A university gait laboratory builds its own research equipment. It needs a powered ankle exoskeleton for both legs, to study how timed help at push-off and toe lift changes walking. Weight low on the leg disturbs the very gait under study. The wearer walks untethered on dry, level laboratory floors and treadmills, must be able to bend hip and knee freely, and must have a latching stop within reach of the hand. The assisting force in each direction, foot contact and foot orientation must be recorded. No certification is asked for.

The device must fit the laboratory's size 42 rubber-soled desert boots and run from its 22.2 V lithium packs, 140 x 50 x 45 mm. Nothing rigid may stand out behind the boot's heel.

The laboratory's instrument workshop will make it. It can mill on three axes at most, and will not pay for moulds or dies.

| Need | Target or limit |
|---|---|
| Volume | 5 sets a year |
| Cost of a set, with shop time | €12,000 |
| Mass with battery and boots | 11 kg at most |
| Push-off help, ankle 15° up to 7° down | 8 N m peak, 3.5 N m sustained |
| Toe-lift help, same range | 10 N m peak |
| Unloaded ankle speed | 400°/s at least |
| Ankle motion left free | 16° up, 18° down |
| Hip motion | 80° forward, 12° back |
| Knee motion | 0 to 90° |
| Reach inward from the middle of each leg | 90 mm at most |
| Overall width | must pass an 800 mm doorway |
| Waist | 850 to 1,050 mm round |

---

**1. Keep the motors off the leg**

A motor that can give 8 N m at the ankle without a noisy high-ratio gearbox weighs about 0.8 kg. On the shank it would swing with every step. I put one on each side of the belt and pull on the boot with 1.5 mm polyethylene cords: two to the forefoot and two to the heel, one of each pair on either side of the foot.

The motor gives 0.106 N m/A: 2.1 N m at 20 A and 4.8 N m at 45 A. The drums and the foot's levers supply the ratio, so there is no gearbox. Unloaded speed is 90 rpm/V × 22.2 V ÷ 9.3, or about 1,300°/s at the ankle.

**2. One motor for two directions**

Over 38° of ankle motion a forefoot cord moves 73 mm and a heel cord 18 mm. On one solid spool, the heel drum would be about 200° out of step by the end, which is 24 mm of heel cord. A second motor per leg cures that, but adds 1.6 kg a set and its cost.

Instead, four loose bobbins sit on the motor shaft. Flat spiral springs take up their slack. A keyed dog picks up a loose idler, and the idler picks up a lug in the bobbin. The outer bobbins wind one way and the inner two the other. The two pick-up steps leave 666° free.

The price is a pause at changeover. Standing, the heel pair is 270° off its dogs; at the 300 rpm allowed for a soft catch, that takes 0.15 s. At 18° up the gap is about 420°, or 0.23 s.

**3. Push-off from a short heel lever**

With nothing behind the heel, a spur is out. The heel cords end on a pin through the sole, 90 mm from the ankle. Standing, their lever is about 28 mm. The support tubes (decision 5) push back on the sole 22 mm ahead of that pin, so the net lever is 20 mm standing and 17 mm at 18° up.

Using the 22 mm forefoot drum everywhere would save a part. It gives 4.77 N m ÷ 11.8 mm = 404 N, and about 5 N m at 18° up after guide friction. That misses the target. The heel drum is therefore 12 mm, eight cord diameters, with 1 mm of wall over its bush:

- 4.77 N m ÷ 6.8 mm = 701 N for the pair
- × 0.75 passed on by the guides (an estimate) = 526 N
- × 17 mm = 9 N m

**4. Crossing hip and knee without changing cord length**

Cord housings all the way from belt to shin would be simplest. At the required 80° of hip and 90° of knee bend they add 170° of wrap. At a friction of 0.06 that passes on 0.84, and 9 N m falls to 7.5 N m in the deepest bend. In walking, the help would vary with the leg's pose.

So each joint has two pairs of toothed cheeks (module 1.5, 21 teeth on a full circle) that roll on each other, their shafts held 31.5 mm apart by links. The cords cross between two rows of pulleys. As the joint bends, one pulley gains the wrap that the other loses. Lugs beside the links stop the hip at 90° forward and 14° back, and the knee at 0 and 106°.

The cheeks are 7075 aluminium, hard-anodised. Links and bushes carry the pull; the teeth only keep the halves in step. A bought carbon tube, 36 mm across, joins hip to knee. Below the knee, beaded housings bend to the cuff, so the chain need not line up with the wearer's joints. The heel housings have PTFE liners.

The tightest spots are the 688 bearings of a knee pulley in the deepest bend and of a hip pulley with the leg back. With 351 N in the cord and 107° of wrap the knee's sees 2 × 351 × sin 53.5° = 564 N, and the hip's, at 106°, 560 N, against a static rating near 590 N.

**5. Stopping the cuff from sliding down the shin**

The housings push the cuff down as hard as the cords pull the foot up. Straps alone would drag on the skin, and a hinged brace would have to be aligned with the ankle. Two telescopic tubes carry the push to the sole, and the wearer's ankle remains the hinge.

A light spring lifts the cuff. Cord load goes through a polyurethane buffer onto a 10 mm rod. A plain 10 mm rod over the whole 334 mm between eyes would buckle at π² × 69,000 × 481 ÷ 334² = 2,900 N; here the tube guides the rod's thinner tip. The more loaded tube sees about 325 N, by estimate. The slide has 27 mm outward and 7 mm to the buffer.

The cuff is loaded like a C-clamp. It is 4 mm 6061-T6 with 15 mm inside folds, which this hard temper needs. Its front face and flanges form the spine. I estimate 180 MPa at the opening's corners at peak, to be confirmed by strain gauge. Each push-off repeats it, so the fatigue life has to be worked out too.

**6. Supply, sensing and stopping**

The box on the back of the belt holds the pack, a 40 A fuse, a contactor, a two-channel motor drive and one control board. Each leg has a load cell in each of its four cords, a three-zone insole and an inertial unit. One cell a pair would save four cells a set, with their leads and amplifiers, but the pair's total would only be inferred, and a slack cord without a cell would go unnoticed. The stop button stands on the front of the right drive and opens the contactor's coil, the drive's enable line and the precharge.

Motor leads rise straight to the box. The sensor harness hangs behind the leg with a fold that feeds it as the hip bends. Foot leads run down the boot's inner side into drilled holes in the sole.

**Making five sets a year**

- Frame walls, links, sockets and cheeks: milled from plate or block on three axes. Tooth roots suit a 2 mm cutter.
- Cuff, guide plate and belt plate: laser-cut, then drilled; the cuff is also folded, and the guide plate's dowel slots are milled.
- Bobbins, pulleys, cord ends and tube parts: turned. One heel bobbin serves both winding directions.
- Shafts, dogs, idlers and sole pins: steel. Output shaft and dogs are hardened; idlers and pins are toughened.
- Box, lid, hip plates, pad carriers and stop case: sintered nylon, so no moulds.
- Bought: boots, motors, encoders, load cells, bearings, rod ends, housings and carbon tubes.

**Assembly and service**

1. Press in bushes and bearings; lay each spring in its bobbin.
2. Screw the motor to the inner wall and the shaft to the motor's bell. Stack the bobbins, turning each back about once before its lug meets the idler.
3. Close the frame on its dowels and fit the encoder. Fill the box, then screw box and drives to the belt.
4. Screw the hip cheeks to the drives. Clamp the sockets to the thigh tube with their axes parallel. Add cheeks, pulley stacks, shafts and links.
5. Build cuff and tubes; press the pins through the soles; join cuff to boot.
6. Fit the beaded housings between knee and cuff; screw the stop case to the right drive.
7. Thread the cords, match each pair at its barrel adjuster, connect the leads and close the lid.

A heel cord can be renewed with its bobbin on the shaft, because the knot's seat opens to the rim. The lower loops are knotted and retied for each wearer.

**Check against the brief**

| Target | Verdict |
|---|---|
| 5 a year | Met: no moulds or dies |
| €12,000 | Not costed: bought parts and shop time have to be priced before release. One motor a leg, no gearbox, bought boots and shared parts serve it; eight load cells a set work against it |
| 11 kg | To be weighed: 8 kg budgeted, 9.2 kg summed from the pieces |
| Push-off 8 / 3.5 N m | To be tested: 9 / 4 N m at the worst angle. Fails if the guides pass on less than 0.67 |
| Toe lift 10 N m | To be tested: about 19 N m at the shortest lever (80 mm), if the guides pass on 0.6 |
| 400°/s | Met: 1,300°/s as a mean, about 1,040°/s at the longest forefoot lever (136 mm) |
| Ankle 16° up, 18° down | Met: 18° and 20°. At 20° down the tubes shorten by 6.4 mm of the 7 mm to the buffer, and the bobbins stay within their 666° |
| Hip 80° and 12°, knee 0 to 90° | Both to be tested on the wearer, as the housings bend and the chain doesn't line up with the wearer's joints. The hip joint itself turns 90° and 14°. The knee joint has the range too: it turns from 0 to 106° and stands at 15.4° as worn, which leaves 90.6°. A lug at 100° would stop it 5° short. At 106° the screw heads on the cheeks' feet, which come closest, clear each other by 1.7 mm |
| 90 mm inward | Met: 80 mm at the tube screws; the slack leads behind the hip reach about 86 mm |
| 800 mm doorway | Met: about 665 mm over the encoder leads, 695 mm at a 1,050 mm waist |
| Waist 850 to 1,050 mm | Met: 800 to 1,150 mm. The belt adjusts only in front, so at the brief's limits the drives sit 20 to 30 mm off the middle of the wearer's side |
| Pack, boots, clear heel | Met: the bay is 152 × 51 mm for the pack's 140 × 45 mm, the pins go through holes drilled in the boots' soles, and the heel pin lies within the sole's length |
| Recording and stop | Stop met: it latches, and stands at the right hip. Recording isn't shown. Every cord has a load cell, so the force in each direction is the sum of two readings; insole and inertial unit are fitted. But the model shows only a USB port, so the control board needs a memory or a radio for untethered walks |

Weak spots, which all stay open:

- The changeover pause. Whether push-off and toe lift still get their help in time has to be tested at walking pace; if not, the catch speed or the free angle must change.
- The thin bearing margin at hip and knee. It calls for bearings with a higher static rating, or a lower current limit that still gives 8 N m. If one heel cord goes slack at peak current, the other's 701 N overloads such a bearing and, after guide friction, takes the 500 N load cell past its range, to 526 N or, behind the straighter outer housing, more. One end of the heel pin then carries it all. So the control board compares the load cells of each pair, and cuts the current when either cord pulls far less than the other. Their housings differ in friction, so how much less, and how fast to cut, have to be tested.
- Cords that rise from a pulley. Once the knee joint is past about 101°, each pair's outer cord lies outside the rims of its upper knee pulley, by 0.6 mm at 106°. The lower pulley, 17 mm further on, should lead it back into its groove; this has to be tested with only the spiral springs pulling.
- Sole pins at an estimated 500 MPa, which need a fatigue test.
- A bare heel pin, its axis 10 mm above the floor and its thimbles only 4 mm. It can catch on a kerb, so the device stays on level floors. A treadmill's edge can catch it too, and likewise the forefoot pin's thimbles, 6 mm up, and the tubes' lower rod ends, 4 mm up. So the ends of all three sole pins need rounded skids that ride over an edge; their floor clearance, and the pins' strength when an edge pushes a skid up, have to be worked out.

**Open points**

- Pin skids, which the model that follows doesn't have yet: nobody walks in the device without them, and until then the brief's treadmills are missed.
- The slack-cord cut-off's limits: nobody walks in the device before they are tested.

design.py (build123d, millimetres) builds the pieces and their assembly, and ends with product, the parts list, where each made piece names the folder of its shop programs. Its other words: bodies: what moves as one, the first standing still; joins: how the copies of a body hold; joints: a tree, each at 0 in the pose drawn; flexible: thin and springy; stops: copies that meet at the end of a range; loops: pins that close a linkage; couples: gears, screws, belts and cables; springs: their two ends; cables: drawn only; order: each copy with the way it comes from, and how far; show: about six seconds of the product at work; stands: false if it is held, hung or bolted down; mounted: what a wall, door or bench holds; part_of: the larger machine; yearly: how many are made in a year; spec: the ratings, loads, sizes and flows of such a product; drives: what moves each axis. Part 1 of 4:

FILE: design.py
"""Cable-driven ankle exoskeleton: one motor a leg on the belt winds four cords, which cross hip and knee on geared rolling joints and pull on the boot."""

import functools
import itertools
import math

from build123d import *


# ---- Skeleton. The toes point to -x and the left leg is at -y. A lean is measured from plumb, positive with the lower end behind.
MOTOR_X, MOTOR_Z = -108, 1045
FRAME_TILT = 32.5  # nose down
MODULE_Y = 248  # middle of hip and knee from the body's mid-plane
LEG_Y = 100  # middle of shank and boot
HIP_ANGLE, KNEE_ANGLE = 46.3, 12  # each link against the cheeks above it, as worn
HIP_FLEXION, HIP_EXTENSION, KNEE_FLEXION = 90, 14, 106  # the knee stands at 15.4 as worn, which leaves the wearer 90.6
ANKLE_Z, SHANK_LEAN, CUFF_LEAN = 93, 2.5, 1.5
SHANK = 340  # ankle to cord exits
HEEL_ARM, HEEL_ANGLE = 90, 160  # ankle to heel anchor, and its angle to the shank
TOE_ARM, TOE_ANGLE = 160, 118
DORSIFLEXION, PLANTARFLEXION = 18, 20  # assistance is laid out for 8 down; the take-up leaves the wearer a full toe-off
CORD = 1.5  # polyethylene braid, 140 kg

# ---- Fasteners, by thread. Every thread in metal that has no lock nut or jam nut is set with medium thread locker.
PITCH = {3: 0.5, 4: 0.7, 5: 0.8}
CLEAR = {3: 3.4, 4: 4.5, 5: 5.5}
CAP_HEAD = {3: 5.5, 4: 7, 5: 8.5}  # ISO 4762
KEY = {3: 2.5, 4: 3, 5: 4}
FLATS = {3: 5.5, 4: 7, 5: 8}
NUT_H = {3: 2.4, 4: 3.2, 5: 4.7}  # ISO 4032
THIN_NUT_H = {5: 2.5}  # ISO 4035
COLLAR_H = {3: 1.5, 4: 1.8, 5: 1.5}  # ISO 10511
SUNK = 2.24  # ISO 10642 head, in diameters
TAPPING_D, TAPPING_L, PILOT = 2.9, 9.5, 2.3
BEARING_BORE, BEARING_D, BEARING_W, BEARING_RING = 8, 16, 5, 10.6  # 688
SEAT_D, SHAFT_D = 15.988, 7.98  # within 16 M7; and what a bearing or bush slides on
LIP, LIP_BORE = 0.5, 14.5  # shoulder for a bearing's outer ring
DOWEL_D, DOWEL_L, DOWEL_DRILL, DOWEL_ROOM = 3, 10, 2.8, 0.5  # ISO 2338, in reamed holes
DOWEL_SLOT = (3.6, 3.02)  # a piece that slips onto two dowels takes the second in a slot that points at the first
EDGE = 0.3  # broken edges and lead-ins

# ---- Motor, 90 rpm a volt
MOTOR_D, MOTOR_L, MOTOR_CAN = 107, 47, (8, 40)
STATOR_D, STATOR_Z, COILS, SPOKES, SPOKE_TURN = 96, (14, 32), 36, 5, 4.5
BASE_CIRCLE, BASE_PILOT, BELL_CIRCLE, BELL_PILOT, PILOT_H = 40, 20, 31, 12, 1.5
SCALLOP_R, SCALLOP_OUT, CAN_SEAM = 10, 5.5, (11, 0.5)  # at each spoke's end; and the seam of the can's end ring
TORQUE_CONSTANT, RATED_AMPS, PEAK_AMPS, KV, VOLTS = 0.106, 20, 45, 90, 22.2

# ---- Motor frame. x runs along it to the rear, z outward along the shaft.
FRAME_L, FRAME_H, FRAME_W = 130, 50, 131.5  # width
SIDE_T, END_T = 8, 6
CORNER_SCREWS, CORNER_THREAD = (-18, 0, 18), 8
CORNER_DOWELS, CORNER_DOWEL_OUT = (-9, 9), 3.5  # they keep the outer bearing on the motor's axis
LOBE_R = 44  # carries the belt behind the motor
WINDOW = (32, 28, 3.5)  # for the cords
# Lightening pockets in the side walls' inner faces, as x, y, length and width
INNER_POCKETS = [(-35, 0, 22, 42)]
OUTER_POCKETS = [pocket for end in (-1, 1) for pocket in ((end * 35, 0, 22, 42), (0, end * 16, 42, 10))]
WALL_SKIN, WALL_POCKET_R = 2, 3.5
ENCODER_D, ENCODER_H, ENCODER_HUB, ENCODER_EARS, ENCODER_EAR_T, POST_L = 33, 11, 13, 40, 2, 8

# ---- Output shaft and bobbins
FLANGE_D, FLANGE_T = 42, 5
SHAFT_L, SHAFT_FILLET = 91, 0.8
KEYWAY_W, KEYWAY_DEEP, KEYWAY_FROM = 3, 1.8, 6.5  # as for a DIN 6885 key 3 x 3; takes the dogs' tongues and the springs' inner hooks
BOBBIN_W, BOBBIN_D, DRUM_D, BOBBIN_RIM, DOG_RIM = 14.5, 28, 22, 1, 5.6  # the wide rim houses dog and idler
BOBBIN_BUSH = (8, 10, 6)  # a plain bearing, which bears the dog's side force and tilt
WASHER_T, ROOT_WASHER_T, WASHER_BORE, STACK_PLAY = 0.5, 3, 9.8, 0.25
BOBBIN_PITCH = BOBBIN_W + WASHER_T
# A spring only takes up slack. As it opens toward the bore, a dog on the shaft picks up the tooth of a loose idler, and that a lug in the bobbin; these carry the torque.
# The two steps leave a bobbin free for 666 degrees: the ankle's whole range, with the cuff anywhere from its buffers to 16 high
DOG_T, DOG_BORE, DOG_HUB, DOG_R, DOG_ANGLE, DOG_PLAY, DOG_CORNER = 3.5, 8.05, 16, 10, 14, 0.1, 0.8
RELIEF_R, RELIEF_X = 1.05, (2.8, 3.8)  # beside the tongue; they leave 2.4 of ring
IDLER_T, IDLER_D, IDLER_BORE, IDLER_TOOTH, IDLER_ANGLE = 1, 18.6, 8.1, (8.8, 11.4), 14
RECESS_D, LUG_BORE, LUG_ANGLE, LUG_CORNER = 25, 20.4, 12, 1.05
RECESS_H = DOG_T + IDLER_T + 3 * DOG_PLAY
HEEL_SLACK = 270  # degrees that the heel pair stands off its dogs while the toe pair drives, with the wearer standing
POCKET_Z = RECESS_H + BOBBIN_BUSH[2]
POCKET_D, NOTCH_D, NOTCH_R = 17.7, 2, 9.5  # the notch is a keyhole, with a mouth 0.4 narrower than the spring's eye
CORD_HOLE, KNOT_SEAT, CHORD_R, CHORD_L = 1.6, 4.2, 8, 3  # a hole under the drum, with a knot's seat at each end for the two ways of winding
CHORD_OUT, LEAD_ON, DEAD_TURNS = 6, 65, 2  # the cord leaves the seat, meets the drum so many degrees on, and keeps turns that unload the knot
# The heel cords have a short lever, so their bobbins are waisted between recess and pocket, to the smallest drum that the cord runs on
HEEL_DRUM_D, HEEL_WEB = 8 * CORD, 0.8
HEEL_DRUM_Z = (RECESS_H + HEEL_WEB, POCKET_Z - HEEL_WEB)
KNOT_R, KNOT_ANGLE, HEEL_TURNS = 11.8, 120, 1  # their knot lies in the rim, so far round from the lug; whole turns on the drum with the wearer standing
STRIP_T, STRIP_W, HALF_TURNS, COIL_PITCH, LAST_TURN, WIND = 0.2, 3.5, 20, 0.44, 38.9, 1080  # WIND: degrees opened when a toe dog drives; it pulls 0.6 to 3 N
# The spring draws its outer end inward and cocks its inner one. So a rolled eye lies captive in the bobbin's notch, and the hook has a foot that spans the keyway
HOOK_R, HOOK_LEG, HOOK_PLAY, CURL_D, CURL = 0.5, (2.35, 3.75), 0.05, 1.9, 290

# ---- Rolling joints
MODULE, TEETH, GAPS, PRESSURE, BACKLASH = 1.5, 21, 13, 20, 0.3  # the teeth run hard-anodised and greased; links and bushes carry the cords' pull
CENTRES = MODULE * TEETH
TOOTH = 360 / TEETH
TIP_R, FLANK_R, ROOT_R = CENTRES / 2 + MODULE, CENTRES / 2 - 0.4 * MODULE, CENTRES / 2 - 1.4 * MODULE
CHEEK_T, CHEEK_GAP, CHEEK_RISE, FOOT_T, CHEEK_NECK = 9, 28, 29, 3, (9.5, -10)
CHEEK_LEGS, CHEEK_WINDOW = 25, [(-16, -26), (16, -26), (4, -15), (-4, -15)]
FORK_RISE, FORK_FOOT, FORK_LEGS, FORK_WINDOW = 37, 9, 19, [(-8.5, -28), (8.5, -28), (0, -16.5)]
FORK_SCREW_X, FORK_SEAT = 21, (6, 4)
CHEEK_DOWEL_X, FORK_DOWEL_X = 18, 15  # two dowels under each cheek keep bores and teeth in line
CHEEK_CORNER = 1.6  # inside corners
CHEEK_BUSH, BUSH_GRIP = (6, 8, 6), 0.03  # a wrapped bush is that much over its size as sold
LUG, LUG_H = [(2.5, 0), (9.5, 0), (5, 3.3), (-1, 3.3), (-1, 1)], 3.5  # along the link, and out from its edge
PLATE_L, PLATE_T, PLATE_R, BOLT_X = 72, 5, 3, 31
PLATE_W = CHEEK_GAP + 2 * CHEEK_T
BOLT_Y = (CHEEK_GAP + CHEEK_T) / 2
LINK_W, LINK_T, LINK_PLAY, LINK_SEAT, LINK_SEAT_D = 16, 4, 0.3, 1, 6.05
AXLE_D, AXLE_THREAD = 5.98, 8.5
AXLE_L = PLATE_W + 2 * (LINK_PLAY + LINK_SEAT)
PULLEY_D, PULLEY_W, PULLEY_ROOT, GROOVE_R, PULLEY_PITCH = 26, 6, 22.5, 2.5, 6.5
SPACER_D, SPACER_BORE, SLEEVE_BORE = 10, 8.1, 6.1  # a sleeve carries each row of pulleys, and its ends bear on the cheeks
SPACER_T = PULLEY_PITCH - BEARING_W
SLEEVE_L = 4 * PULLEY_PITCH + SPACER_T
CORD_R = (PULLEY_ROOT + CORD) / 2
HIP_ROLL, KNEE_ROLL = HIP_ANGLE - 1.5 * TOOTH, KNEE_ANGLE - 0.5 * TOOTH  # like gears mesh an odd number of half teeth apart
HIP_STOPS = (HIP_ANGLE - HIP_FLEXION / 2, HIP_ANGLE + HIP_EXTENSION / 2)
KNEE_STOPS = (TOOTH / 4, TOOTH / 4 + KNEE_FLEXION / 2)

# ---- Thigh link
TUBE_D, TUBE_BORE, TUBE_L = 36, 34, 300
SOCKET_D, SOCKET_H, SOCKET_STOP, SOCKET_BORE, SOCKET_WAY = 44, 42, 9, 36.1, 33.5
GAP_W, GAP_Z, SLIT_W, SLIT_Y = 17, 14, 1, 2
EAR_W, EAR_Y, EAR_Z, EAR_H, EAR_R, CLAMP_Y, CLAMP_Z = 29, 28, 5.5, 29, 8.5, 23, 22
THIGH = TUBE_L + 2 * (SOCKET_STOP + CHEEK_RISE)

# ---- Beaded guides: points between plate and eye, as x, distance from the mid-plane, z
BEAD_D, BEAD_NECK, BEAD_PITCH, GUIDE_BORE, FERRULE_D, FERRULE_BORE, GRIP = 8, 6, 10, 4.6, 5, 3, 0.08
GUIDE_YIELD = 0.75  # the share of the heel cords' pull that their guides pass on; these have PTFE liners
GUIDE_WAYS = [[(-110, 259, 507), (-85, 241, 485), (-52, 204, 460)],
              [(-105, 236, 506), (-107, 211, 485), (-105, 170, 453), (-107, 122, 430), (-103, 73, 431), (-86, 37, 462), (-52, 27, 495), (-15, 28, 492)],
              [(-103, 250, 508), (-73, 229, 492), (-34, 199, 462)],
              [(-98, 230, 515), (-95, 193, 491), (-98, 151, 468), (-102, 110, 458), (-92, 70, 470), (-71, 46, 482), (-47, 33, 478)]]

# ---- Cuff, about the middle of its cord exits
CUFF_T, CUFF_W, CUFF_FRONT, CUFF_REAR, CUFF_TOP, CUFF_H, BAND = 4, 132, -77, 31, 19, 122, 38  # thickness and width
# Cords and tubes load the cuff like a C-clamp. The front face and its two flanges are its spine. The heel cords' pull calls for a hard temper, and that for wide folds
CUFF_FACE, CUFF_BEND, CUFF_R, SPINE, CUFF_CORNER, OPENING_R = 62, 52, 15, 9, 3, 8
EYE_X, STRUT_TOP = 10.5, (3, -87)
STRAP_W, STRAP_T, STRAP_SLOT, STRAP_BAR = 25, 1, (4, 27), 4
STRAP_BEND, STRAP_R, STRAP_RUN, STRAP_LAP = 62, 3, 22, 54  # STRAP_LAP: degrees of the bow that each tail covers
PAD_T, PAD_X, PAD_LEG, PAD_TOP, PAD_NOTCH = 5, -6, 28, 27, 27  # four tongues line the bands as far as the straps and cover the screws
PAD_R = CUFF_W / 2 - CUFF_T
CARRIER_W, CARRIER_H, CARRIER_Z, CARRIER_SCREWS = 34, 58, -32, (24, 44)
EYE_H, EYE_D, EYE_NECK, EYE_THREAD = 27, 16, 9, 11  # female rod end M5
ROD_END_H, ROD_END_D, ROD_END_THREAD, ROD_END_W, BALL_D, BALL_W = 33, 18, 20, 6, 11.11, 8  # male rod end M5
CORD_Y = CUFF_W / 2 + EYE_H
# Between the legs the cords leave close to the cuff, through barrel adjusters that match each to its outer fellow within 5 either way
BLOCK, BARREL_X = (50, 11, 12), 20
BARREL_HEAD, BARREL_THREAD, BARREL_BORE, BARREL_TRAVEL = (8, 10), 20, 2.4, 5
BARREL_Y, BARREL_Z = (CUFF_W + BLOCK[1]) / 2, BLOCK[2] / 2 + THIN_NUT_H[5] + BARREL_TRAVEL
STRUT_Y = CUFF_W / 2 + THIN_NUT_H[5] + BALL_W / 2

# ---- Support tubes, measured down from the upper eye
STRUT_D, STRUT_BORE, STRUT_L, STRUT_NECK = 14, 11.6, 202, 18
BUSH_SEAT_D, BUSH_SEAT_L = 12, 18  # reamed H7 in the drawn tube, for a wrapped bush to ISO 3547
ROD_D, ROD_PLAY, ROD_THREAD = 10, 0.05, 17
STROKE, CROSS_AT, CROSS_SLOT, CROSS_HOLE, TIE_AT = 27, 154, 3.4, 3.1, 78
PLUG_L, PLUG_CAP, PLUG_THREAD, BUSH_L, GLUE_GAP = 22, 1.5, 16.5, 15, 0.1
# The spring only lifts the cuff. The cords' pull goes through a buffer, about 150 N/mm, onto the rod's tip inside the spring.
# The gap is more than the 6.4 by which the tubes shorten at full toe-off, so that the ankle alone never closes it
BUFFER_D, BUFFER_L, BUFFER_GAP = 8, 12, 7
PISTON_D, PISTON_L, PISTON_BORE, PISTON_CROSS = 11.3, 18, 8, 7
SPRING_D, SPRING_WIRE, SPRING_COILS, SPRING_FREE = 11, 1, 32, 140
SPRING_L = CROSS_AT + PISTON_CROSS - PISTON_L - STRUT_NECK - PLUG_L
ROD_TIP = CROSS_AT - STRUT_NECK - PLUG_L - BUFFER_L - BUFFER_GAP  # above the cross screw

# ---- Pins in the sole, and the cords' lower ends
STRUT_FOOT = (12, 13)
PIN_D, PIN_END, JOURNAL_D, CLIP_BORE, CLIP_D, CLIP_T = 7, 4.5, 4.88, 4, 9, 0.7  # DIN 6799 4
THIMBLE_D, THIMBLE_W, THIMBLE_BORE, THIMBLE_ROOT, THIMBLE_PLAY, THIMBLE_GROOVE = 11, 3.6, 5, 7, 0.15, 2  # the cord lies 0.5 under the rims, which meet the floor first
STRUT_PIN_THREAD, SOLE_GRIP = (11, 15), 1  # inner and outer end
OUTER_CORD_Y = 84
INNER_CORD_Y = 62  # at the sole's edge. The two tubes take the cords' unequal levers back to the sole, so the foot isn't rolled
BELLY_D, BELLY = 8.5, (19, 25)  # each pin is held in the rubber by a smooth swelling, with no notch where it bends
END_D, END_L, END_THREAD, END_WINDOW, END_WINDOW_Z, END_DOWEL_Z, END_HOLE = 10, 16, 6.5, 5, 10.3, 10.8, 4.5
END_DOWEL_HOLE = 2.98  # reamed under size, since its fit alone keeps the dowel that carries the cord
CELL_D, CELL_L, CELL_NECK, CELL_STUD = 13, 16, (7, 3), 6
SHORT_LOOP, LONG_LOOP = 38, 168  # pin to the underside of the lower cord end; these loops are knotted, and retied to fit each wearer
LOOSE_ENDS = [(-4, 34), (5, 24), (13, 36)]  # of the short loop's knot: how far back and down they hang

# ---- Boot, size 42. Rows: height, toe, heel, half width in front and behind, fullness.
INSOLE_Z, SUEDE, OVERLAY, TOE_IN = 20, 2.2, 1.5, 7
UPPER_ROWS = [(INSOLE_Z, -229, 46, 53, 40, 2.6), (34, -234, 48, 54, 41, 2.6), (48, -234, 47, 52, 42, 2.6), (60, -227, 45, 48, 42, 2.5), (70, -212, 43, 44, 42, 2.4), (78, -188, 41, 40, 42, 2.3), (87, -159, 39, 36, 42, 2.2),
              (102, -134, 37, 32, 42, 2.1), (122, -111, 35, 30, 42, 2.1), (143, -94, 33, 31, 42, 2.1), (168, -84, 35, 35, 44, 2.2), (196, -80, 37, 39, 45, 2.2), (226, -79, 35, 41, 45, 2.2), (258, -77, 33, 41, 45, 2.2)]
SOLE_ROWS = [(-1, -233, 50, 56, 44, 2.7), (18, -237, 53, 58, 46, 2.7), (37, -239, 54, 59, 47, 2.7), (56, -236, 52, 56, 47, 2.6), (75, -228, 47, 51, 46, 2.5)]
SOLE_TOP = [(-245, 52), (-232, 42), (-216, 29), (-183, 23), (-126, 23), (-98, 29), (-62, 39), (-38, 42), (-12, 57), (15, 63), (60, 68)]
SOLE_TREAD = [(-245, 33), (-222, 16), (-194, 5), (-150, 0)]
SOLE_ARCH = [(-112, 0), (-78, 9), (-47, 11), (-44, 0)]
TREAD_CUTS, TREAD_CUT = [(-214, 12), (-200, 7), (-182, 3), (-165, 1), (-148, 0), (-131, 0), (-30, 0), (-14, 0), (2, 0), (22, 0), (42, 0)], (6, 4)
SOLE_LINES = [[(-205, 16), (-160, 9), (-115, 12), (-75, 20), (-45, 22), (-15, 38), (10, 41), (58, 32)], [(-40, 15), (-10, 27), (12, 29), (58, 20)], [(-30, 36), (-5, 48), (25, 52), (58, 52)]]
TOE_RIBS = [[(-245, 37 + 4 * k), (-224, 22 + 4 * k)] for k in range(3)]
HEEL_RIBS = [[(-24, 42), (-16, 50)], [(-12, 47), (-5, 54)], [(-3, 51), (3, 56)]]
ARCH_CUTS, ARCH_CUT = [(-76 + 6 * k, 9 + 0.4 * k) for k in range(5)], 1.8
SOLE_RIBS = [(-92, 53.5, 23), (-81, 53, 26), (-70, 52.5, 29), (-59, 51.5, 30), (-49, 50.5, 31)]
COLLAR = [(-100, 240), (-84, 243), (-74, 254), (-66, 250), (-62, 215), (-47, 223), (-28, 211), (-8, 200), (12, 206), (30, 210), (50, 200)]
PANEL = [(-190, 67), (-174, 60), (-143, 56), (-126, 42), (-119, 56), (-97, 69), (-69, 75), (-45, 67), (-40, 84), (-29, 91), (12, 91), (13, 131), (0, 135), (-62, 133), (-67, 97), (-86, 97), (-96, 78), (-110, 75), (-120, 79), (-128, 61), (-141, 61), (-156, 82), (-162, 102), (-196, 102)]
EYESTAY = [(-153, 84), (-139, 64), (-130, 64), (-122, 82), (-110, 78), (-98, 81), (-88, 100), (-70, 100), (-65, 136), (-38, 142), (-38, 200), (-48, 230), (-100, 230), (-110, 170), (-165, 105)]
COUNTER = [(-44, 46), (-36, 82), (-27, 88), (60, 88), (60, 71), (15, 66), (-13, 60), (-36, 46)]
COLLAR_PAD = [(-29, 230), (-34, 182), (-28, 154), (0, 150), (60, 146), (60, 230)]
COLLAR_MESH = [(-13, 232), (-13, 200), (-23, 172), (-16, 166), (-2, 167), (12, 172), (28, 178), (28, 232)]
HEEL_STRAP = [(-42, 137), (16, 138), (15, 119), (24, 92), (30, 92), (21, 119), (27, 143), (-42, 146)]
TOE_CAP_SEAM = [(-128, 40), (-124, 43), (-110, 31), (-114, 28)]
COUNTER_SEAM = [(-27, 51), (-14, 73), (0, 78), (60, 80)]
TONGUE_W, VENT_ROWS, VENT = 26, (-183, -167), (5.5, 4)
VENTS, VENT_RIMS = [(x + k, 52 - 6 * k) for x in VENT_ROWS for k in range(4)], [[(x - 4.5, 57), (x - 2.5, 29), (x + 9, 29), (x + 4.5, 57)] for x in VENT_ROWS]
HOOKS = [(-137, 76, 30), (-110, 92, 38), (-84, 109, 45), (-52, 148, 65), (-51, 173, 80), (-49, 198, 88)]  # x, z, and the slope of the instep there
LACE_D, HOOK, HOOK_GAP = 3, (15, 12, 5.2), 4  # a hook's length, width and height, and the room under it
IMU, IMU_X = (30, 24, 9), -22  # in a pocket ahead of the heel
# The two foot leads stay outside the boot: down its inner side through two sewn loops, and into drilled holes in the sole, where they are sealed in
LEAD_HOLE, LEAD_Z, LEAD_X, LEAD_BOW = 3.2, 14.5, {"insole": IMU_X - 5, "imu": IMU_X + 5}, 57
LEAD_LOOP, LEAD_LOOPS = (20, 12, 10, 1.5), [(165, 41), (85, 40)]  # a loop's length, width, height and webbing; its z, and the boot's half width there
INSOLE_TAB, INSOLE_TAB_Y = (8, 10, 8), 27  # the insole's terminal hangs in a well of the sole

# ---- Belt, about its own middle
BELT_W, BELT_T, BELT_TILT, BELT_UP = 30, 1.5, 12, 24
BELT_FRONT, BELT_REAR, BELT_R = 115, 125, 85
BUCKLE_Y, BUCKLE_W, BUCKLE_H, BUCKLE_SOCKET, BUCKLE_PLUG, BUCKLE_SLOT, BUCKLE_BAR, BUCKLE_WALL, BUCKLE_MOUTH = 8, 36, 8, 35, 20, 3.8, 3.6, 1.4, 6.5
LOOP_R, LOOP_BACK, LOOP_TAIL = 2.9, 20, 18
LOCK_BACK, LOCK_JAW, TAIL_ROUND, TAIL_BACK, KEEPER = 70, 1.1, 55, 32, (16, 1)  # the plug's ladder lock, and a free tail of 250 that is folded under a keeper
BELT_PLATE, BELT_SCREWS = (56, 34, 4), (40, 16)
HIP_PLATE, HIP_PLATE_R = (60, 80, 5), 10  # reaches down behind the motor, and spreads the drive's roll moment at about 20 kPa
BELT_PAD_T, BELT_PAD_RIM = 8, 6  # foam on each plate, which stands out past its edges

# ---- Box. x runs from its front wall to the lid, z up from its floor.
BOX_D, BOX_W, BOX_H, BOX_T, BOX_TILT = 94, 180, 170, 3, 24  # width and height
BOX_BELT_Z, BOX_PAD, BOX_R = 44, 5, 2
LID_POST, LID_LIP, LID_RIBS = (9, 16), (2, 3, 0.3), (20, 5)
LID_HOLE = 3.8  # for M3, with room for the unequal shrinkage of lid and box
LID_SCREWS = [(y * (BOX_W / 2 - 6.5), BOX_H / 2 + z * (BOX_H / 2 - 6.5)) for y in (-1, 1) for z in (-1, 1)]
BATTERY, BATTERY_X, BAY_T, BAY_PLAY, BAY_SHELF, BATTERY_PAD = (50, 140, 45), 37.5, 2.5, 6, 102, (120, 30, 5)
BAY, BAY_PAD = (BATTERY[1] + 2 * BAY_PLAY, BATTERY[2] + BAY_PLAY), (30, 30, 8)  # foam takes up the pack's tolerance and swelling
BOARD_X, BOARD_T, POST_D = 11, 1.6, 7
BOARD, BOARD_AT, BOARD_HOLES = (110, 56), (-31, 85), (102, 48)
DRIVE, DRIVE_AT, DRIVE_HOLES = (140, 50), (0, 139), (132, 42)
FUSE_AT, FUSE_HOLES, CONTACTOR_AT, CONTACTOR_TAB, TAB_T = (38, 85), 46, (66, 88), 22, 2
LOGIC_FUSE_AT, LOGIC_FUSE_HOLES = (79, 132), 34
KEY_AT, KEY_HOLES, KEY_BODY, KEY_PINS = (20, -66), 25, (8.5, 16), 7.2  # XT60
POWER_AT = (62, 34, BOX_T + BAY[1] + BAY_T + KEY_BODY[0] / 2)  # the battery's socket, on top of the bay
# The stop button stands in front of the right hip, under the wearer's hand
STOP_AT, STOP_HOLE, STOP_CASE, STOP_EARS, STOP_EAR = 34, 16.2, (32, 50, 32), 40, (9, 4)
GROMMET_HOLE, GROMMET_D, STOP_GROMMET_HOLE, STOP_GROMMET_D, GROMMET_LIP = 20, 24, 12, 15, 2
SIDE_GROMMET, FLOOR_GROMMET, TOP_GROMMET, STOP_GROMMET = (66, 144), (22, 30), (74, 0), (78, 107)
USB_SLOT, PORT_HOLES, PORT_HOLE, VENT_SLOT, VENT_PITCH = (8, 12), (9, 13), 2.5, (30, 3), (40, 8)
# Plugs on the control board, from its middle: x along the box's y, y along its z
SOCKETS = {"left toe": (-40, 22), "left heel": (-27, 22), "right heel": (-14, 22), "right toe": (-1, 22), "drive": (16, 22), "stop": (31, 22), "supply": (46, 8), "coil": (46, -6),
           "left inner toe": (-40, 8), "left outer heel": (-27, 8), "right outer heel": (-14, 8), "right inner toe": (-1, 8),
           "left insole": (-6, -22), "left imu": (8, -22), "right imu": (22, -22), "right insole": (36, -22), "usb": (-52, -10)}

# ---- Wires. Their ways outside the box are given as x, distance from the mid-plane, z.
POWER_WIRE, SIGNAL_WIRE, CELL_LEAD, FOOT_LEAD, ENCODER_LEAD, STOP_LEAD, BEND, BUNDLE = 3.6, 1.6, 2.2, 3, 5, 4, 3.3, 8.8
# The holes that grip the leads in each kind of grommet, as x, y and diameter
SIDE_LEADS = [(5.2, 1, POWER_WIRE), (0, 5.2, POWER_WIRE), (-5.2, 1, POWER_WIRE), (0, -4, ENCODER_LEAD)]
FLOOR_LEADS, TOP_LEADS = [(0, y, FOOT_LEAD) for y in (-3, 3)], [(x, y, CELL_LEAD) for x in (-6, -2.5, 2.5, 6) for y in (-2.5, 2.5)]
LINK_HEIGHTS = (960, 560, 200)  # below these a lead moves with thigh, shank and foot
MOTOR_WAY = [(-84, 168, 1116), (-58, 164, 1146), (0, 150, 1198)]
ENCODER_WAY = [(-117, 326, 1053), (-111, 329, 1030), (-103, 321, 1002), (-88, 302, 964), (-62, 282, 930), (-35, 264, 922), (2, 242, 943), (31, 205, 1011), (37, 200, 1067), (27, 195, 1131), (27, 160, 1195)]
STOP_WAY = [(-128, 186, 956), (-78, 182, 974), (-36, 172, 1020), (6, 156, 1090), (42, 132, 1152)]
HARNESS_WAY = [(68, 74, 997), (77, 80, 948), (88, 80, 858), (94, 80, 787), (105, 80, 696), (131, 80, 591), (140, 80, 454), (130, 84, 358), (100, 82, 294), (52, 70, 267), (31, 61, 240), (20, 56, 204), (-6, 54, 190)]
SLACK_WAY = [(62, 26, 1012), (72, 16, 932), (74, 30, 908), (72, 44, 932), (63, 48, 1000), (61, 61, 1020)]  # a fold that feeds the harness as the hip bends
TIES, SPLIT_AT = {1: 90, 3: 0, 6: -90}, 6  # points of the harness; at a tie, how far its head is turned outward from the front
OVER_THE_BOX = [(50, 14, 1272), (82, 22, 1236), (113, 26, 1160), (126, 28, 1100), (116, 28, 1054)]
TOE_WAY = [(122, 112, 410), (80, 156, 362), (57, 176, 308), (17, 184, 278), (0, 185, 250), (-12, 185, 196), (-46, 184, 151), (-79, 185, 104)]
HEEL_WAY = [(126, 60, 390), (100, 41, 320), (62, 33, 262), (42, 34, 212), (42, 37, 150), (54, 37, 98)]
OUTER_HEEL_WAY = [(126, 116, 412), (86, 160, 362), (64, 182, 304), (50, 190, 244)]
INNER_TOE_WAY = [(130, 58, 394), (106, 43, 328), (70, 42, 276), (32, 45, 258), (0, 46, 246), (-36, 44, 226), (-62, 37, 204)]  # between boot and tube
LOOP_KEY = [(-1, 11, 0, -1), (-3.6, 36, 0, -1), (0, 49, 1, 0), (3.6, 36, 0, 1), (1, 11, 0, 1)]  # half pitches across, depth under the box, and direction
HANK_WAY = [(140, 40, 1110), (163, 40, 1004), (174, 40, 909), (150, 40, 858), (146, 34, 812), (160, 36, 782), (177, 42, 809), (153, 47, 846), (139, 46, 883), (117, 40, 872), (130, 33, 846), (158, 30, 826), (170, 40, 800), (152, 48, 795),
            (144, 52, 840), (136, 52, 886), (138, 50, 968), (136, 52, 1030), (116, 62, 1044), (100, 72, 1010)]

UP, DOWN = (Align.CENTER, Align.CENTER, Align.MIN), (Align.CENTER, Align.CENTER, Align.MAX)


def sin(degrees):
    return math.sin(math.radians(degrees))


def cos(degrees):
    return math.cos(math.radians(degrees))


def tan(degrees):
    return math.tan(math.radians(degrees))


def polar(radius, degrees):
    return Vector(radius * cos(degrees), radius * sin(degrees))


def grid(a, b):
    return [(i * a / 2, j * b / 2) for i in (-1, 1) for j in (-1, 1)]


def bolt_circle(diameter):
    return [tuple(polar(diameter / 2, 45 + 90 * k))[:2] for k in range(4)]


def at(frame, x=0, y=0, z=0):
    return (frame * Pos(x, y, z)).position


def way(frame, x=0, y=0, z=0):
    return (at(frame, x, y, z) - frame.position).normalized()


def facing(origin, z, x=None):
    """A place whose z axis points along z."""
    return Plane(origin, x_dir=x, z_dir=z).location


def turned(points):
    """A body of revolution about z, from its outline of (radius, z)."""
    with BuildPart(mode=Mode.PRIVATE) as body:
        with BuildSketch(Plane.XZ):
            with BuildLine():
                Polyline(*points, close=True)
            make_face()
        revolve(axis=Axis.Z)
    return body.part


def tapped_hole(d, depth):
    """A blind thread down from z = 0, with the tap drill's run-out and point."""
    core, end = (d - PITCH[d]) / 2, depth + 3 * PITCH[d]
    return turned([(0, 0), (d / 2, 0), (d / 2, -depth), (core, -depth), (core, -end), (0, -end - core / tan(59))])


def dowel_hole(depth):
    """A blind reamed hole down from z = 0, with room under the dowel, the drill's run-out and its point."""
    core, reamed = DOWEL_DRILL / 2, depth + DOWEL_ROOM
    return turned([(0, 0), (DOWEL_D / 2, 0), (DOWEL_D / 2, -reamed), (core, -reamed), (core, -reamed - DOWEL_ROOM), (0, -reamed - DOWEL_ROOM - core / tan(59))])


def dowel_slots(spots, turn=0):
    with BuildSketch(mode=Mode.PRIVATE) as slots:
        with Locations(*spots):
            SlotOverall(*DOWEL_SLOT, rotation=turn)
    return slots.sketch


def walk(start, heading, moves, thick):
    """Follows the middle of a bent strip. A move is a straight length, or (degrees to the left, inside radius). Gives each move's start, middle and end as (point, heading)."""
    point, stations = Vector(start), []
    for move in moves:
        if isinstance(move, tuple):
            reach = math.copysign(move[1] + thick / 2, move[0])
            centre = point + polar(reach, heading + 90)
            run = [(centre + polar(reach, heading - 90 + move[0] * f), heading + move[0] * f) for f in (0, 0.5, 1)]
        else:
            run = [(point + polar(move * f, heading), heading) for f in (0, 0.5, 1)]
        stations.append(run)
        point, heading = run[-1]
    return stations


def strip(start, heading, moves, thick):
    """The edge-on section of a bent strip."""
    runs = walk(start, heading, moves, thick)
    edges, ends = [], []
    for side in (-90, 90):
        rails = [[p + polar(thick / 2, h + side) for p, h in run] for run in runs]
        edges += [Edge.make_three_point_arc(*rail) if isinstance(move, tuple) else Edge.make_line(rail[0], rail[2]) for move, rail in zip(moves, rails)]
        ends.append((rails[0][0], rails[-1][2]))
    face = Face(Wire(edges + [Edge.make_line(a, b) for a, b in zip(*ends)]))
    return face if face.normal_at().Z > 0 else -face


def both_ways(half, middle):
    """The moves of a symmetric strip, from those of one half, given from the middle outward."""
    return [*half[::-1], middle, *half]


def rings(stations):
    """Circles, carried along without twist, at stations of (point, direction, diameter)."""
    across, circles = Plane(stations[0][0], z_dir=stations[0][1]).x_dir, []
    for point, along, d in stations:
        across = (across - along * across.dot(along)).normalized()
        circles.append(Edge.make_circle(d / 2, Plane(point, across, along)))
    return circles


def skinned(circles, caps=()):
    return Solid(Shell([*[Face.make_surface_from_curves(a, b) for a, b in zip(circles, circles[1:])], *[Face(Wire([c])) for c in caps]])).fix()


# ---------------------------------------------------------------- frames of the links

def leaning(place, drop, degrees):
    return place * Pos(0, 0, -drop) * Rot(0, -degrees, 0)


FORK_AT = FRAME_L / 2 + FORK_RISE
STACK_Z = SIDE_T + MOTOR_L + FLANGE_T + STACK_PLAY  # where the washers and bobbins begin, from the inner wall's back
BOBBIN_Z = STACK_Z + ROOT_WASHER_T + 2 * BOBBIN_PITCH - WASHER_T / 2  # their middle
BELT_SIDE = MODULE_Y - BOBBIN_Z
BELT_FRAME = Pos(MOTOR_X, 0, MOTOR_Z) * Rot(0, -BELT_TILT, 0) * Pos(0, 0, BELT_UP)
BOX_BELT = Pos(-BOX_PAD, 0, BOX_BELT_Z) * Rot(0, BOX_TILT - BELT_TILT, 0)  # the belt's seat, in the box
BOX_FRAME = BELT_FRAME * Pos(BELT_REAR, 0, 0) * BOX_BELT.inverse()


class Leg:
    """Where the links of one leg stand. side is -1 for the left and 1 for the right."""

    def __init__(self, side):
        self.side, self.name = side, "left" if side < 0 else "right"
        self.wall = facing((MOTOR_X, side * BELT_SIDE, MOTOR_Z), (0, side, 0), (cos(FRAME_TILT), 0, sin(FRAME_TILT)))
        self.motor = leaning(Pos(MOTOR_X, side * MODULE_Y, MOTOR_Z), 0, FRAME_TILT - 90)
        self.fork = leaning(self.motor, FORK_AT, 0)
        self.hip_link = leaning(self.fork, 0, HIP_ANGLE)
        self.thigh = leaning(self.hip_link, CENTRES, HIP_ROLL)
        self.knee = leaning(self.thigh, THIGH, 0)
        self.knee_link = leaning(self.knee, 0, KNEE_ANGLE)
        self.below_knee = leaning(self.knee_link, CENTRES, KNEE_ROLL)
        self.plate = leaning(self.below_knee, CHEEK_RISE + PLATE_T, 0)
        self.foot = Pos(0, side * LEG_Y, 0)
        self.ankle = leaning(self.foot, -ANKLE_Z, SHANK_LEAN)
        self.cuff = leaning(self.ankle, -SHANK, CUFF_LEAN)

    def lane(self, k):
        """Cord k, counted from outside: its pulleys' y, the side of the hip's first pulley that it passes, and whether it goes to the forefoot."""
        return self.side * (1.5 - k) * PULLEY_PITCH, -1 if k % 2 == 0 else 1, k in (0, 3)

    def eye(self, k):
        """Where cord k leaves the cuff: an outer one through a rod end, an inner one through a barrel adjuster."""
        x, y = (EYE_X, CORD_Y) if k % 2 == 0 else (BARREL_X, -BARREL_Y)
        return self.cuff * Pos(-x if self.lane(k)[2] else x, self.side * y, 0)

    def mouths(self, k):
        """The top and bottom of that eye or adjuster."""
        return [at(self.eye(k), z=z) for z in ((BALL_W / 2, -BALL_W / 2) if k % 2 == 0 else (BARREL_Z + BARREL_HEAD[1], BARREL_Z - BARREL_THREAD))]


LEFT, RIGHT = Leg(-1), Leg(1)
HEEL_PIN = (HEEL_ARM * sin(HEEL_ANGLE - SHANK_LEAN), ANKLE_Z + HEEL_ARM * cos(HEEL_ANGLE - SHANK_LEAN))
TOE_PIN = (-TOE_ARM * sin(TOE_ANGLE + SHANK_LEAN), ANKLE_Z + TOE_ARM * cos(TOE_ANGLE + SHANK_LEAN))
STRUT_SPAN = at(LEFT.cuff, STRUT_TOP[0], 0, STRUT_TOP[1]) - at(LEFT.foot, STRUT_FOOT[0], 0, STRUT_FOOT[1])
ROD_L = round(STRUT_SPAN.length - STRUT_NECK - CROSS_AT + ROD_TIP)


# ---------------------------------------------------------------- standard parts

def shank_outline(d, length):
    return [(0, -length), (d * 0.38, -length), (d / 2, d * 0.12 - length)]


def keyed(body, top, flats, deep):
    """The body with a hexagon socket in its top."""
    with BuildPart() as screw:
        add(body)
        with BuildSketch(Plane.XY.offset(top)):
            RegularPolygon(flats / 2, 6, major_radius=False)
        extrude(amount=-deep, mode=Mode.SUBTRACT)
    return screw.part


def make_cap_screw(d, length):
    head = CAP_HEAD[d] / 2
    return keyed(turned([*shank_outline(d, length), (d / 2, 0), (head, 0), (head, d * 0.9), (head - d * 0.09, d), (0, d)]), d, KEY[d], d * 0.55)


def make_sunk_screw(d, length):
    head = SUNK * d / 2
    return keyed(turned([*shank_outline(d, length), (d / 2, d / 2 - head), (head, 0), (0, 0)]), 0, KEY[d] - 0.5, d * 0.44)


def domed(d, length, head, high):
    with BuildPart(mode=Mode.PRIVATE) as screw:
        with BuildSketch(Plane.XZ):
            with BuildLine():
                Polyline((head * 0.22, high), (0, high), *shank_outline(d, length), (d / 2, 0), (head / 2, 0), (head / 2, high * 0.2))
                RadiusArc((head / 2, high * 0.2), (head * 0.22, high), -head * 0.5)
            make_face()
        revolve(axis=Axis.Z)
    return screw.part


def make_tapping_screw():
    with BuildPart() as screw:
        add(domed(TAPPING_D, TAPPING_L, 5.6, 2.4))
        with Locations((0, 0, 2.4)):
            for turn in (0, 90):
                Box(3, 0.7, 2.6, rotation=(0, 0, turn), mode=Mode.SUBTRACT)
    return screw.part


def make_nut(d, high, collar=0):
    """collar: the nylon insert's height."""
    flat, corner = FLATS[d] / 2, FLATS[d] / 2 / cos(30) + 0.05
    with BuildPart() as nut:
        with BuildSketch():
            RegularPolygon(flat, 6, major_radius=False)
        extrude(amount=high)
        add(turned([(0, 0), (flat - 0.05, 0), (corner, d / 10), (corner, high - d / 10), (flat - 0.05, high), (0, high)]), mode=Mode.INTERSECT)
        if collar:
            with Locations((0, 0, high)):
                Cone(flat * 0.94, flat * 0.8, collar, align=UP)
        Cylinder(d / 2, high + collar, align=UP, mode=Mode.SUBTRACT)
    return nut.part


def make_ring(bore, outside, high, align=UP):
    with BuildPart() as ring:
        Cylinder(outside / 2, high, align=align)
        Cylinder(bore / 2, high, align=align, mode=Mode.SUBTRACT)
    return ring.part


def make_bearing_outer():
    """Outer ring, balls and shields."""
    inner, race, outer = BEARING_RING / 2 + 0.1, BEARING_D / 2 - 0.9, BEARING_D / 2
    return turned([(race, 0), (outer, 0), (outer, BEARING_W), (race, BEARING_W), (race, BEARING_W - 0.3), (inner, BEARING_W - 0.3), (inner, 0.3), (race, 0.3)])


def make_clip():
    with BuildPart() as clip:
        with BuildSketch():
            Circle(CLIP_D / 2)
            Circle(CLIP_BORE / 2, mode=Mode.SUBTRACT)
            Rectangle(CLIP_D, 0.85 * CLIP_BORE, align=(Align.MIN, Align.CENTER), mode=Mode.SUBTRACT)
        extrude(amount=CLIP_T)
    return clip.part


def make_dowel():
    with BuildPart() as dowel:
        Cylinder(DOWEL_D / 2, DOWEL_L, align=UP)
        chamfer(dowel.edges().filter_by(GeomType.CIRCLE), EDGE)
    return dowel.part


def make_barrel():
    """Head up from z = 0, with a seat for a guide's ferrule, and a flared mouth."""
    head, high, bore = BARREL_HEAD[0] / 2, BARREL_HEAD[1], BARREL_BORE / 2
    return turned([(bore + 0.6, -BARREL_THREAD), (2.1, -BARREL_THREAD), (2.5, 0.4 - BARREL_THREAD), (2.5, 0), (head, 0), (head, high - EDGE), (head - EDGE, high),
                   (FERRULE_D / 2, high), (FERRULE_D / 2, high - BALL_W), (bore, high - BALL_W), (bore, 2 - BARREL_THREAD)])


def make_standoff():
    with BuildPart() as post:
        with BuildSketch():
            RegularPolygon(FLATS[3] / 2, 6, major_radius=False, rotation=30)
        extrude(amount=POST_L)
        add(turned([*shank_outline(3, 6), (1.5, -0.75), (1.2, -0.75), (1.2, 0), (0, 0)]))
        with Locations((0, 0, POST_L)):
            Cylinder(1.5, 6, align=DOWN, mode=Mode.SUBTRACT)
    return post.part


def rod_end(head, neck):
    """The eye of an M5 rod end, bore along y, on its neck."""
    with BuildPart() as body:
        Cylinder(head / 2, ROD_END_W, rotation=(90, 0, 0))
        fillet(body.edges().filter_by(GeomType.CIRCLE), 0.9)
        add(neck)
        with Locations((0, ROD_END_W / 2, 0), (0, -ROD_END_W / 2, 0)):
            Cylinder(BALL_D * 0.35 + head * 0.15, 0.6, rotation=(90, 0, 0), mode=Mode.SUBTRACT)
        Sphere(BALL_D / 2 + 0.03, mode=Mode.SUBTRACT)
    return body.part


def make_rod_end():
    root = -(BALL_D + ROD_END_D) / 4
    return rod_end(ROD_END_D, turned([*shank_outline(5, ROD_END_H), (2.5, ROD_END_THREAD - ROD_END_H), (2.8, -ROD_END_D / 2 - 0.8), (2.9, root), (0, root)]))


def make_cord_eye():
    with BuildPart() as neck:
        with Locations((0, 0, -EYE_H)):
            Cylinder(EYE_NECK / 2 - 0.05, EYE_H - (BALL_D + EYE_D) / 4, align=UP)
        with BuildSketch(Plane.XY.offset(-EYE_H)):
            RegularPolygon(EYE_NECK / 2, 6, major_radius=False)
        extrude(amount=4)
        with Locations((0, 0, -EYE_H)):
            Cylinder(2.5, EYE_THREAD, align=UP, mode=Mode.SUBTRACT)
    return rod_end(EYE_D, neck.part)


def make_ball():
    with BuildPart() as ball:
        Sphere(BALL_D / 2)
        Box(BALL_D, BALL_W, BALL_D, mode=Mode.INTERSECT)
        Cylinder(2.5, BALL_W, rotation=(90, 0, 0), mode=Mode.SUBTRACT)
    return ball.part


def make_cable_tie(bundle, tail):
    """Closed round a bundle along z, head and tail toward +x."""
    with BuildPart() as tie:
        Cylinder(bundle / 2 + 1, 2.5)
        with Locations((bundle / 2 + 1.8, 0)):
            Box(3.6, 5, 4.7)
        with Locations((bundle / 2 + 3 + tail / 2, 0)):
            Box(tail, 1, 2.5)
        Cylinder(bundle / 2, 5, mode=Mode.SUBTRACT)
    return tie.part

def make_wrapped_bush(bore, outside, length):
    with BuildPart() as bush:
        Cylinder((outside + BUSH_GRIP) / 2, length, align=UP)
        chamfer(bush.edges().filter_by(GeomType.CIRCLE), 0.6, 0.6 * tan(20), reference=bush.faces().filter_by(GeomType.CYLINDER)[0])
        Hole(bore / 2)
        chamfer(bush.edges().filter_by(GeomType.CIRCLE).filter_by(lambda e: abs(e.radius - bore / 2) < 0.01), 0.2)
        with Locations((0, -outside / 2, 0)):
            Box(0.2, outside, 3 * length, mode=Mode.SUBTRACT)  # the joint
    return bush.part


def make_grommet(leads, hole=GROMMET_HOLE, outside=GROMMET_D):
    """With a round hole for each lead."""
    with BuildPart() as grommet:
        with Locations((0, 0, GROMMET_LIP / 2), (0, 0, -BOX_T - GROMMET_LIP / 2)):
            Cylinder(outside / 2, GROMMET_LIP)
        fillet(grommet.edges().filter_by(GeomType.CIRCLE), 0.4 * GROMMET_LIP)
        Cylinder(hole / 2, BOX_T, align=DOWN)
        for x, y, d in leads:
            with Locations((x, y)):
                Hole(d / 2)
    return grommet.part


# ---------------------------------------------------------------- drive unit

def make_motor_base():
    with BuildPart() as base:
        with BuildSketch():
            Circle(MOTOR_D / 2 - 8)
            with PolarLocations(MOTOR_D * 0.33, 6):
                Circle(7, mode=Mode.SUBTRACT)
        extrude(amount=MOTOR_CAN[0] - 1)
        Cylinder(BASE_CIRCLE / 2 - 3, STATOR_Z[1] + 2, align=UP)  # bearing tube
        Cylinder(BASE_PILOT / 2 - 0.02, PILOT_H, align=DOWN)
        with Locations((0, 0, 2)):
            Cylinder(7.55, MOTOR_L, align=UP, mode=Mode.SUBTRACT)
        with Locations(*bolt_circle(BASE_CIRCLE)):
            Cylinder(2, MOTOR_CAN[0], align=UP, mode=Mode.SUBTRACT)
    return base.part


def make_motor_stator():
    """The laminated core, without its teeth."""
    with BuildPart() as core:
        with BuildSketch(Plane.XY.offset(STATOR_Z[0])):
            Circle(STATOR_D / 2 - 13)
            with PolarLocations(STATOR_D * 0.27, SPOKES + 1):
                Circle(6, mode=Mode.SUBTRACT)
            Circle(BASE_CIRCLE / 2 - 3, mode=Mode.SUBTRACT)
        extrude(amount=STATOR_Z[1] - STATOR_Z[0])
    return core.part


def make_motor_windings():
    middle, high = sum(STATOR_Z) / 2, STATOR_Z[1] - STATOR_Z[0]
    with BuildPart() as coils:
        with BuildSketch(Plane.YZ.offset(STATOR_D / 2 - 12.5)):
            with Locations((0, middle)):
                SlotOverall(high + 11, 5.2, rotation=90)
        coil = extrude(amount=12, mode=Mode.PRIVATE)
        with PolarLocations(0, COILS):
            add(coil)
        with Locations((0, 0, middle)):
            Cylinder(STATOR_D / 2 - 11, high)
            Cylinder(STATOR_D / 2 - 13, high, mode=Mode.SUBTRACT)
    return coils.part


def make_motor_bell():
    rim, hub, can = MOTOR_D / 2, FLANGE_D / 2 + 3, STATOR_D / 2 + 0.5
    with BuildPart() as bell:
        add(turned([(can, MOTOR_CAN[0]), (rim, MOTOR_CAN[0]), (rim, MOTOR_CAN[1]), (rim - 1.5, MOTOR_CAN[1] + 1.5), (hub + 6, MOTOR_L - 3), (hub, MOTOR_L - 3), (hub, MOTOR_L),
                    (BELL_PILOT / 2 - 0.01, MOTOR_L), (BELL_PILOT / 2 - 0.01, MOTOR_L + PILOT_H - 0.2), (0, MOTOR_L + PILOT_H - 0.2), (0, 2.1), (7.5, 2.1), (7.5, MOTOR_CAN[1] - 1), (can, MOTOR_CAN[1] - 1)]))
        with BuildSketch(Plane.XY.offset(MOTOR_CAN[1] - 2)) as windows:
            Circle(can - 0.5)
            Circle(hub + 7, mode=Mode.SUBTRACT)
            with PolarLocations(rim / 2, SPOKES, SPOKE_TURN):
                Rectangle(rim, 15, mode=Mode.SUBTRACT)
            fillet(windows.vertices(), 3)
        extrude(amount=MOTOR_L, mode=Mode.SUBTRACT)
        with Locations((0, 0, MOTOR_CAN[1] + 1 + SCALLOP_OUT)):
            with PolarLocations(rim + SCALLOP_OUT, SPOKES, SPOKE_TURN):
                Sphere(SCALLOP_R, mode=Mode.SUBTRACT)
        with Locations((0, 0, CAN_SEAM[0])):
            add(make_ring(MOTOR_D - 2 * CAN_SEAM[1], MOTOR_D + 2, CAN_SEAM[1]), mode=Mode.SUBTRACT)
        with Locations(*[(x, y, MOTOR_L) for x, y in bolt_circle(BELL_CIRCLE)]):
            Cylinder(1.5, 7, align=DOWN, mode=Mode.SUBTRACT)
    return bell.part


def make_encoder():
    """Hollow shaft, plug toward +y."""
    with BuildPart() as case:
        with BuildSketch():
            Circle(ENCODER_D / 2)
            SlotCenterToCenter(ENCODER_EARS, 9)
            with Locations((ENCODER_EARS / 2, 0), (-ENCODER_EARS / 2, 0)):
                Circle(CLEAR[3] / 2, mode=Mode.SUBTRACT)
        extrude(amount=ENCODER_EAR_T)
        Cylinder(ENCODER_D / 2, ENCODER_H, align=UP)
        fillet(case.edges().group_by(Axis.Z)[-1], 1.5)
        with Locations((0, ENCODER_D / 2, ENCODER_EAR_T + 1)):
            Box(12, 8, 7, align=UP)
        with Locations((0, ENCODER_D / 2 + 1.5, ENCODER_H - 1)):
            Box(9, 3, 5, mode=Mode.SUBTRACT)
        Hole(ENCODER_HUB / 2 + 0.1)
    return case.part


def make_encoder_hub():
    return make_ring(SHAFT_D - GRIP, ENCODER_HUB, ENCODER_H - 1)


def belt_holes(side):
    """The belt's screws, in the inner wall."""
    turn = FRAME_TILT - BELT_TILT
    return [(u * cos(turn) + (v + BELT_UP) * sin(turn), -side * ((v + BELT_UP) * cos(turn) - u * sin(turn))) for u, v in grid(*BELT_SCREWS)]


def corner_holes(spots):
    """For the corners' screws or dowels, in both ends of a side wall."""
    return [facing((end * (FRAME_L / 2 - END_T), y, SIDE_T / 2), (end, 0, 0)) for end in (-1, 1) for y in spots]


def wall_pockets(pockets):
    with BuildSketch(mode=Mode.PRIVATE) as outlines:
        for x, y, length, width in pockets:
            with Locations((x, y)):
                RectangleRounded(length, width, WALL_POCKET_R)
    return outlines.sketch


def inner_wall_outline():
    with BuildSketch(mode=Mode.PRIVATE) as outline:
        Circle(LOBE_R)
        Rectangle(FRAME_L, FRAME_L, align=(Align.CENTER, Align.MIN), mode=Mode.INTERSECT)
        Rectangle(FRAME_L - 2 * END_T, FRAME_H)
        fillet(outline.vertices().filter_by(lambda v: abs(v.X) < LOBE_R and v.Y > 1), 8)
    return outline.sketch


def make_left_inner_wall():
    with BuildPart() as wall:
        extrude(inner_wall_outline(), amount=SIDE_T)
        extrude(Plane.XY.offset(WALL_SKIN) * wall_pockets(INNER_POCKETS), amount=SIDE_T, mode=Mode.SUBTRACT)
        Hole(BASE_PILOT / 2)
        with Locations(*belt_holes(-1)):
            Hole(2)
        with Locations(*[facing((x, y, 0), (0, 0, -1)) for x, y in bolt_circle(BASE_CIRCLE)]):
            CounterSinkHole(CLEAR[4] / 2, SUNK * 2, counter_sink_angle=90)
        with Locations(*corner_holes(CORNER_SCREWS)):
            add(tapped_hole(3, CORNER_THREAD), mode=Mode.SUBTRACT)
        with Locations(*corner_holes(CORNER_DOWELS)):
            add(dowel_hole(DOWEL_L - CORNER_DOWEL_OUT), mode=Mode.SUBTRACT)
    return wall.part


def make_right_inner_wall():
    return mirror(make_left_inner_wall(), Plane.XZ)


def make_outer_wall():
    with BuildPart() as wall:
        Box(FRAME_L - 2 * END_T, FRAME_H, SIDE_T, align=UP)
        Hole(LIP_BORE / 2)
        Cylinder(SEAT_D / 2, BEARING_W, align=UP, mode=Mode.SUBTRACT)  # 688 bearing
        chamfer(wall.edges().filter_by(GeomType.CIRCLE).group_by(Axis.Z)[0], EDGE)
        extrude(wall_pockets(OUTER_POCKETS), amount=SIDE_T - WALL_SKIN, mode=Mode.SUBTRACT)
        with Locations((ENCODER_EARS / 2, 0), (-ENCODER_EARS / 2, 0)):
            Hole(1.5)
        with Locations(*corner_holes(CORNER_SCREWS)):
            add(tapped_hole(3, CORNER_THREAD), mode=Mode.SUBTRACT)
        with Locations(*corner_holes(CORNER_DOWELS)):
            add(dowel_hole(DOWEL_L - CORNER_DOWEL_OUT), mode=Mode.SUBTRACT)
    return wall.part


END_SCREWS, END_DOWELS, END_SLOTS = [[(x, y) for x in (SIDE_T / 2, FRAME_W - SIDE_T / 2) for y in spots] for spots in (CORNER_SCREWS, CORNER_DOWELS[:1], CORNER_DOWELS[1:])]
FORK_HOLES = [(BOBBIN_Z + x, y) for x, y in grid(2 * BOLT_Y, 2 * FORK_SCREW_X)]
FORK_DOWELS, FORK_SLOTS = [[(BOBBIN_Z + side * BOLT_Y, end * FORK_DOWEL_X) for side in (-1, 1)] for end in (-1, 1)]
STOP_HOLES = [(STOP_AT + end * STOP_EARS / 2, 0) for end in (-1, 1)]  # on both legs, for a right- or left-handed wearer


def make_rear_wall():
    with BuildPart() as wall:
        Box(FRAME_W, FRAME_H, END_T, align=(Align.MIN, Align.CENTER, Align.MIN))
        with Locations(*[(x, y, END_T) for x, y in END_SCREWS]):
            CounterSinkHole(CLEAR[3] / 2, SUNK * 1.5, counter_sink_angle=90)
        with Locations(*[facing((x, y, 0), (0, 0, -1)) for x, y in END_DOWELS + END_SLOTS]):
            add(dowel_hole(CORNER_DOWEL_OUT), mode=Mode.SUBTRACT)
        extrude(dowel_slots(END_SLOTS, 90), amount=CORNER_DOWEL_OUT + DOWEL_ROOM, mode=Mode.SUBTRACT)
    return wall.part


def make_front_wall():
    with BuildPart() as wall:
        add(make_rear_wall())
        with BuildSketch():
            with Locations((BOBBIN_Z, 0)):
                RectangleRounded(*WINDOW)
            with Locations(*FORK_HOLES, *STOP_HOLES):
                Circle(1.5)
            with Locations(*FORK_DOWELS):
                Circle(DOWEL_D / 2)
            add(dowel_slots(FORK_SLOTS, 90))
        extrude(amount=END_T, mode=Mode.SUBTRACT)
    return wall.part


def make_output_shaft():
    r = SHAFT_D / 2
    with BuildPart() as shaft:
        add(turned([(0, PILOT_H), (BELL_PILOT / 2, PILOT_H), (BELL_PILOT / 2, 0), (FLANGE_D / 2, 0), (FLANGE_D / 2, FLANGE_T - EDGE), (FLANGE_D / 2 - EDGE, FLANGE_T), (r, FLANGE_T), (r, SHAFT_L - EDGE), (r - EDGE, SHAFT_L), (0, SHAFT_L)]))
        fillet(shaft.edges().filter_by(GeomType.CIRCLE).filter_by(lambda e: abs(e.radius - r) < 0.01).sort_by(Axis.Z)[0], SHAFT_FILLET)
        with Locations(*[(x, y, FLANGE_T) for x, y in bolt_circle(BELL_CIRCLE)]):
            CounterSinkHole(CLEAR[3] / 2, SUNK * 1.5, counter_sink_angle=90)
        with BuildSketch(Plane.YZ.offset(r - KEYWAY_DEEP)):
            with Locations((0, KEYWAY_FROM + SHAFT_L / 2)):
                SlotOverall(SHAFT_L, KEYWAY_W, rotation=90)
        extrude(amount=r, mode=Mode.SUBTRACT)
    return shaft.part


def spiral_moves():
    """Inner hook with its foot, a half turn out to the coils, which lie open toward the pocket's wall, and outer eye."""
    bend, flank = HOOK_R + STRIP_T / 2, (KEYWAY_W - HOOK_PLAY) / 2
    centre, last = Vector(HOOK_LEG[1], HOOK_R + STRIP_T - flank), NOTCH_R - (CURL_D - STRIP_T) / 2
    hook = [flank - centre.Y, (90, HOOK_R), HOOK_LEG[1] - HOOK_LEG[0] - bend, (90 + math.degrees(math.atan2(centre.Y, centre.X)), HOOK_R)]
    reach = [centre.length + bend, *[last - COIL_PITCH / 2 * k for k in range(HALF_TURNS - 1, -1, -1)]]
    coils = [(180, (a + b - STRIP_T) / 2) for a, b in zip(reach, reach[1:])] + [(LAST_TURN, last - STRIP_T / 2)]
    return (HOOK_LEG[0], flank), -90, [*hook, *coils, (-CURL, CURL_D / 2 - STRIP_T)], STRIP_T


HOOK_TIP = walk(*spiral_moves())[-1][-1][0]
LOCKED = [(ahead + behind) / 2 + 0.1 for behind, ahead in ((DOG_ANGLE, IDLER_ANGLE), (IDLER_ANGLE, LUG_ANGLE))]  # from the dog's middle to the tooth's, and from there to the lug's, when they drive


def make_spiral_spring():
    with BuildPart() as spring:
        extrude(strip(*spiral_moves()), amount=STRIP_W / 2, both=True)
    return spring.part


def wedge(angle):
    """A sector about +x."""
    return Polygon((0, 0), *[tuple(polar(BOBBIN_D, side * angle / 2))[:2] for side in (-1, 1)], align=None, mode=Mode.PRIVATE)


def dog_outline(corner):
    with BuildSketch(mode=Mode.PRIVATE) as outline:
        Circle(DOG_R)
        add(wedge(DOG_ANGLE), mode=Mode.INTERSECT)
        Circle(DOG_HUB / 2)
        fillet(outline.vertices().filter_by(lambda v: 0 < v.X < DOG_HUB / 2), corner)
    return outline.sketch


def make_dog():
    """Finger and tongue toward +x."""
    tongue, tip = KEYWAY_W - DOG_PLAY, SHAFT_D / 2 - KEYWAY_DEEP + DOG_PLAY
    with BuildPart() as dog:
        with BuildSketch():
            add(dog_outline(DOG_CORNER))
            with BuildSketch(mode=Mode.SUBTRACT):
                Circle(DOG_BORE / 2)
                with Locations((tip, 0)):
                    Rectangle(DOG_BORE, tongue, align=(Align.MIN, Align.CENTER), mode=Mode.SUBTRACT)
                with Locations(*[(sum(RELIEF_X) / 2, side * (tongue / 2 + RELIEF_R)) for side in (-1, 1)]):  # reliefs at the tongue's root
                    SlotCenterToCenter(RELIEF_X[1] - RELIEF_X[0], 2 * RELIEF_R)
        extrude(amount=DOG_T)
    return dog.part


def idler_tooth():
    """With radial flanks, at +x."""
    with BuildSketch(mode=Mode.PRIVATE) as tooth:
        Polygon(*[(x, side * x * tan(IDLER_ANGLE / 2)) for side in (-1, 1) for x in IDLER_TOOTH[::-side]], align=None)
    return tooth.sketch
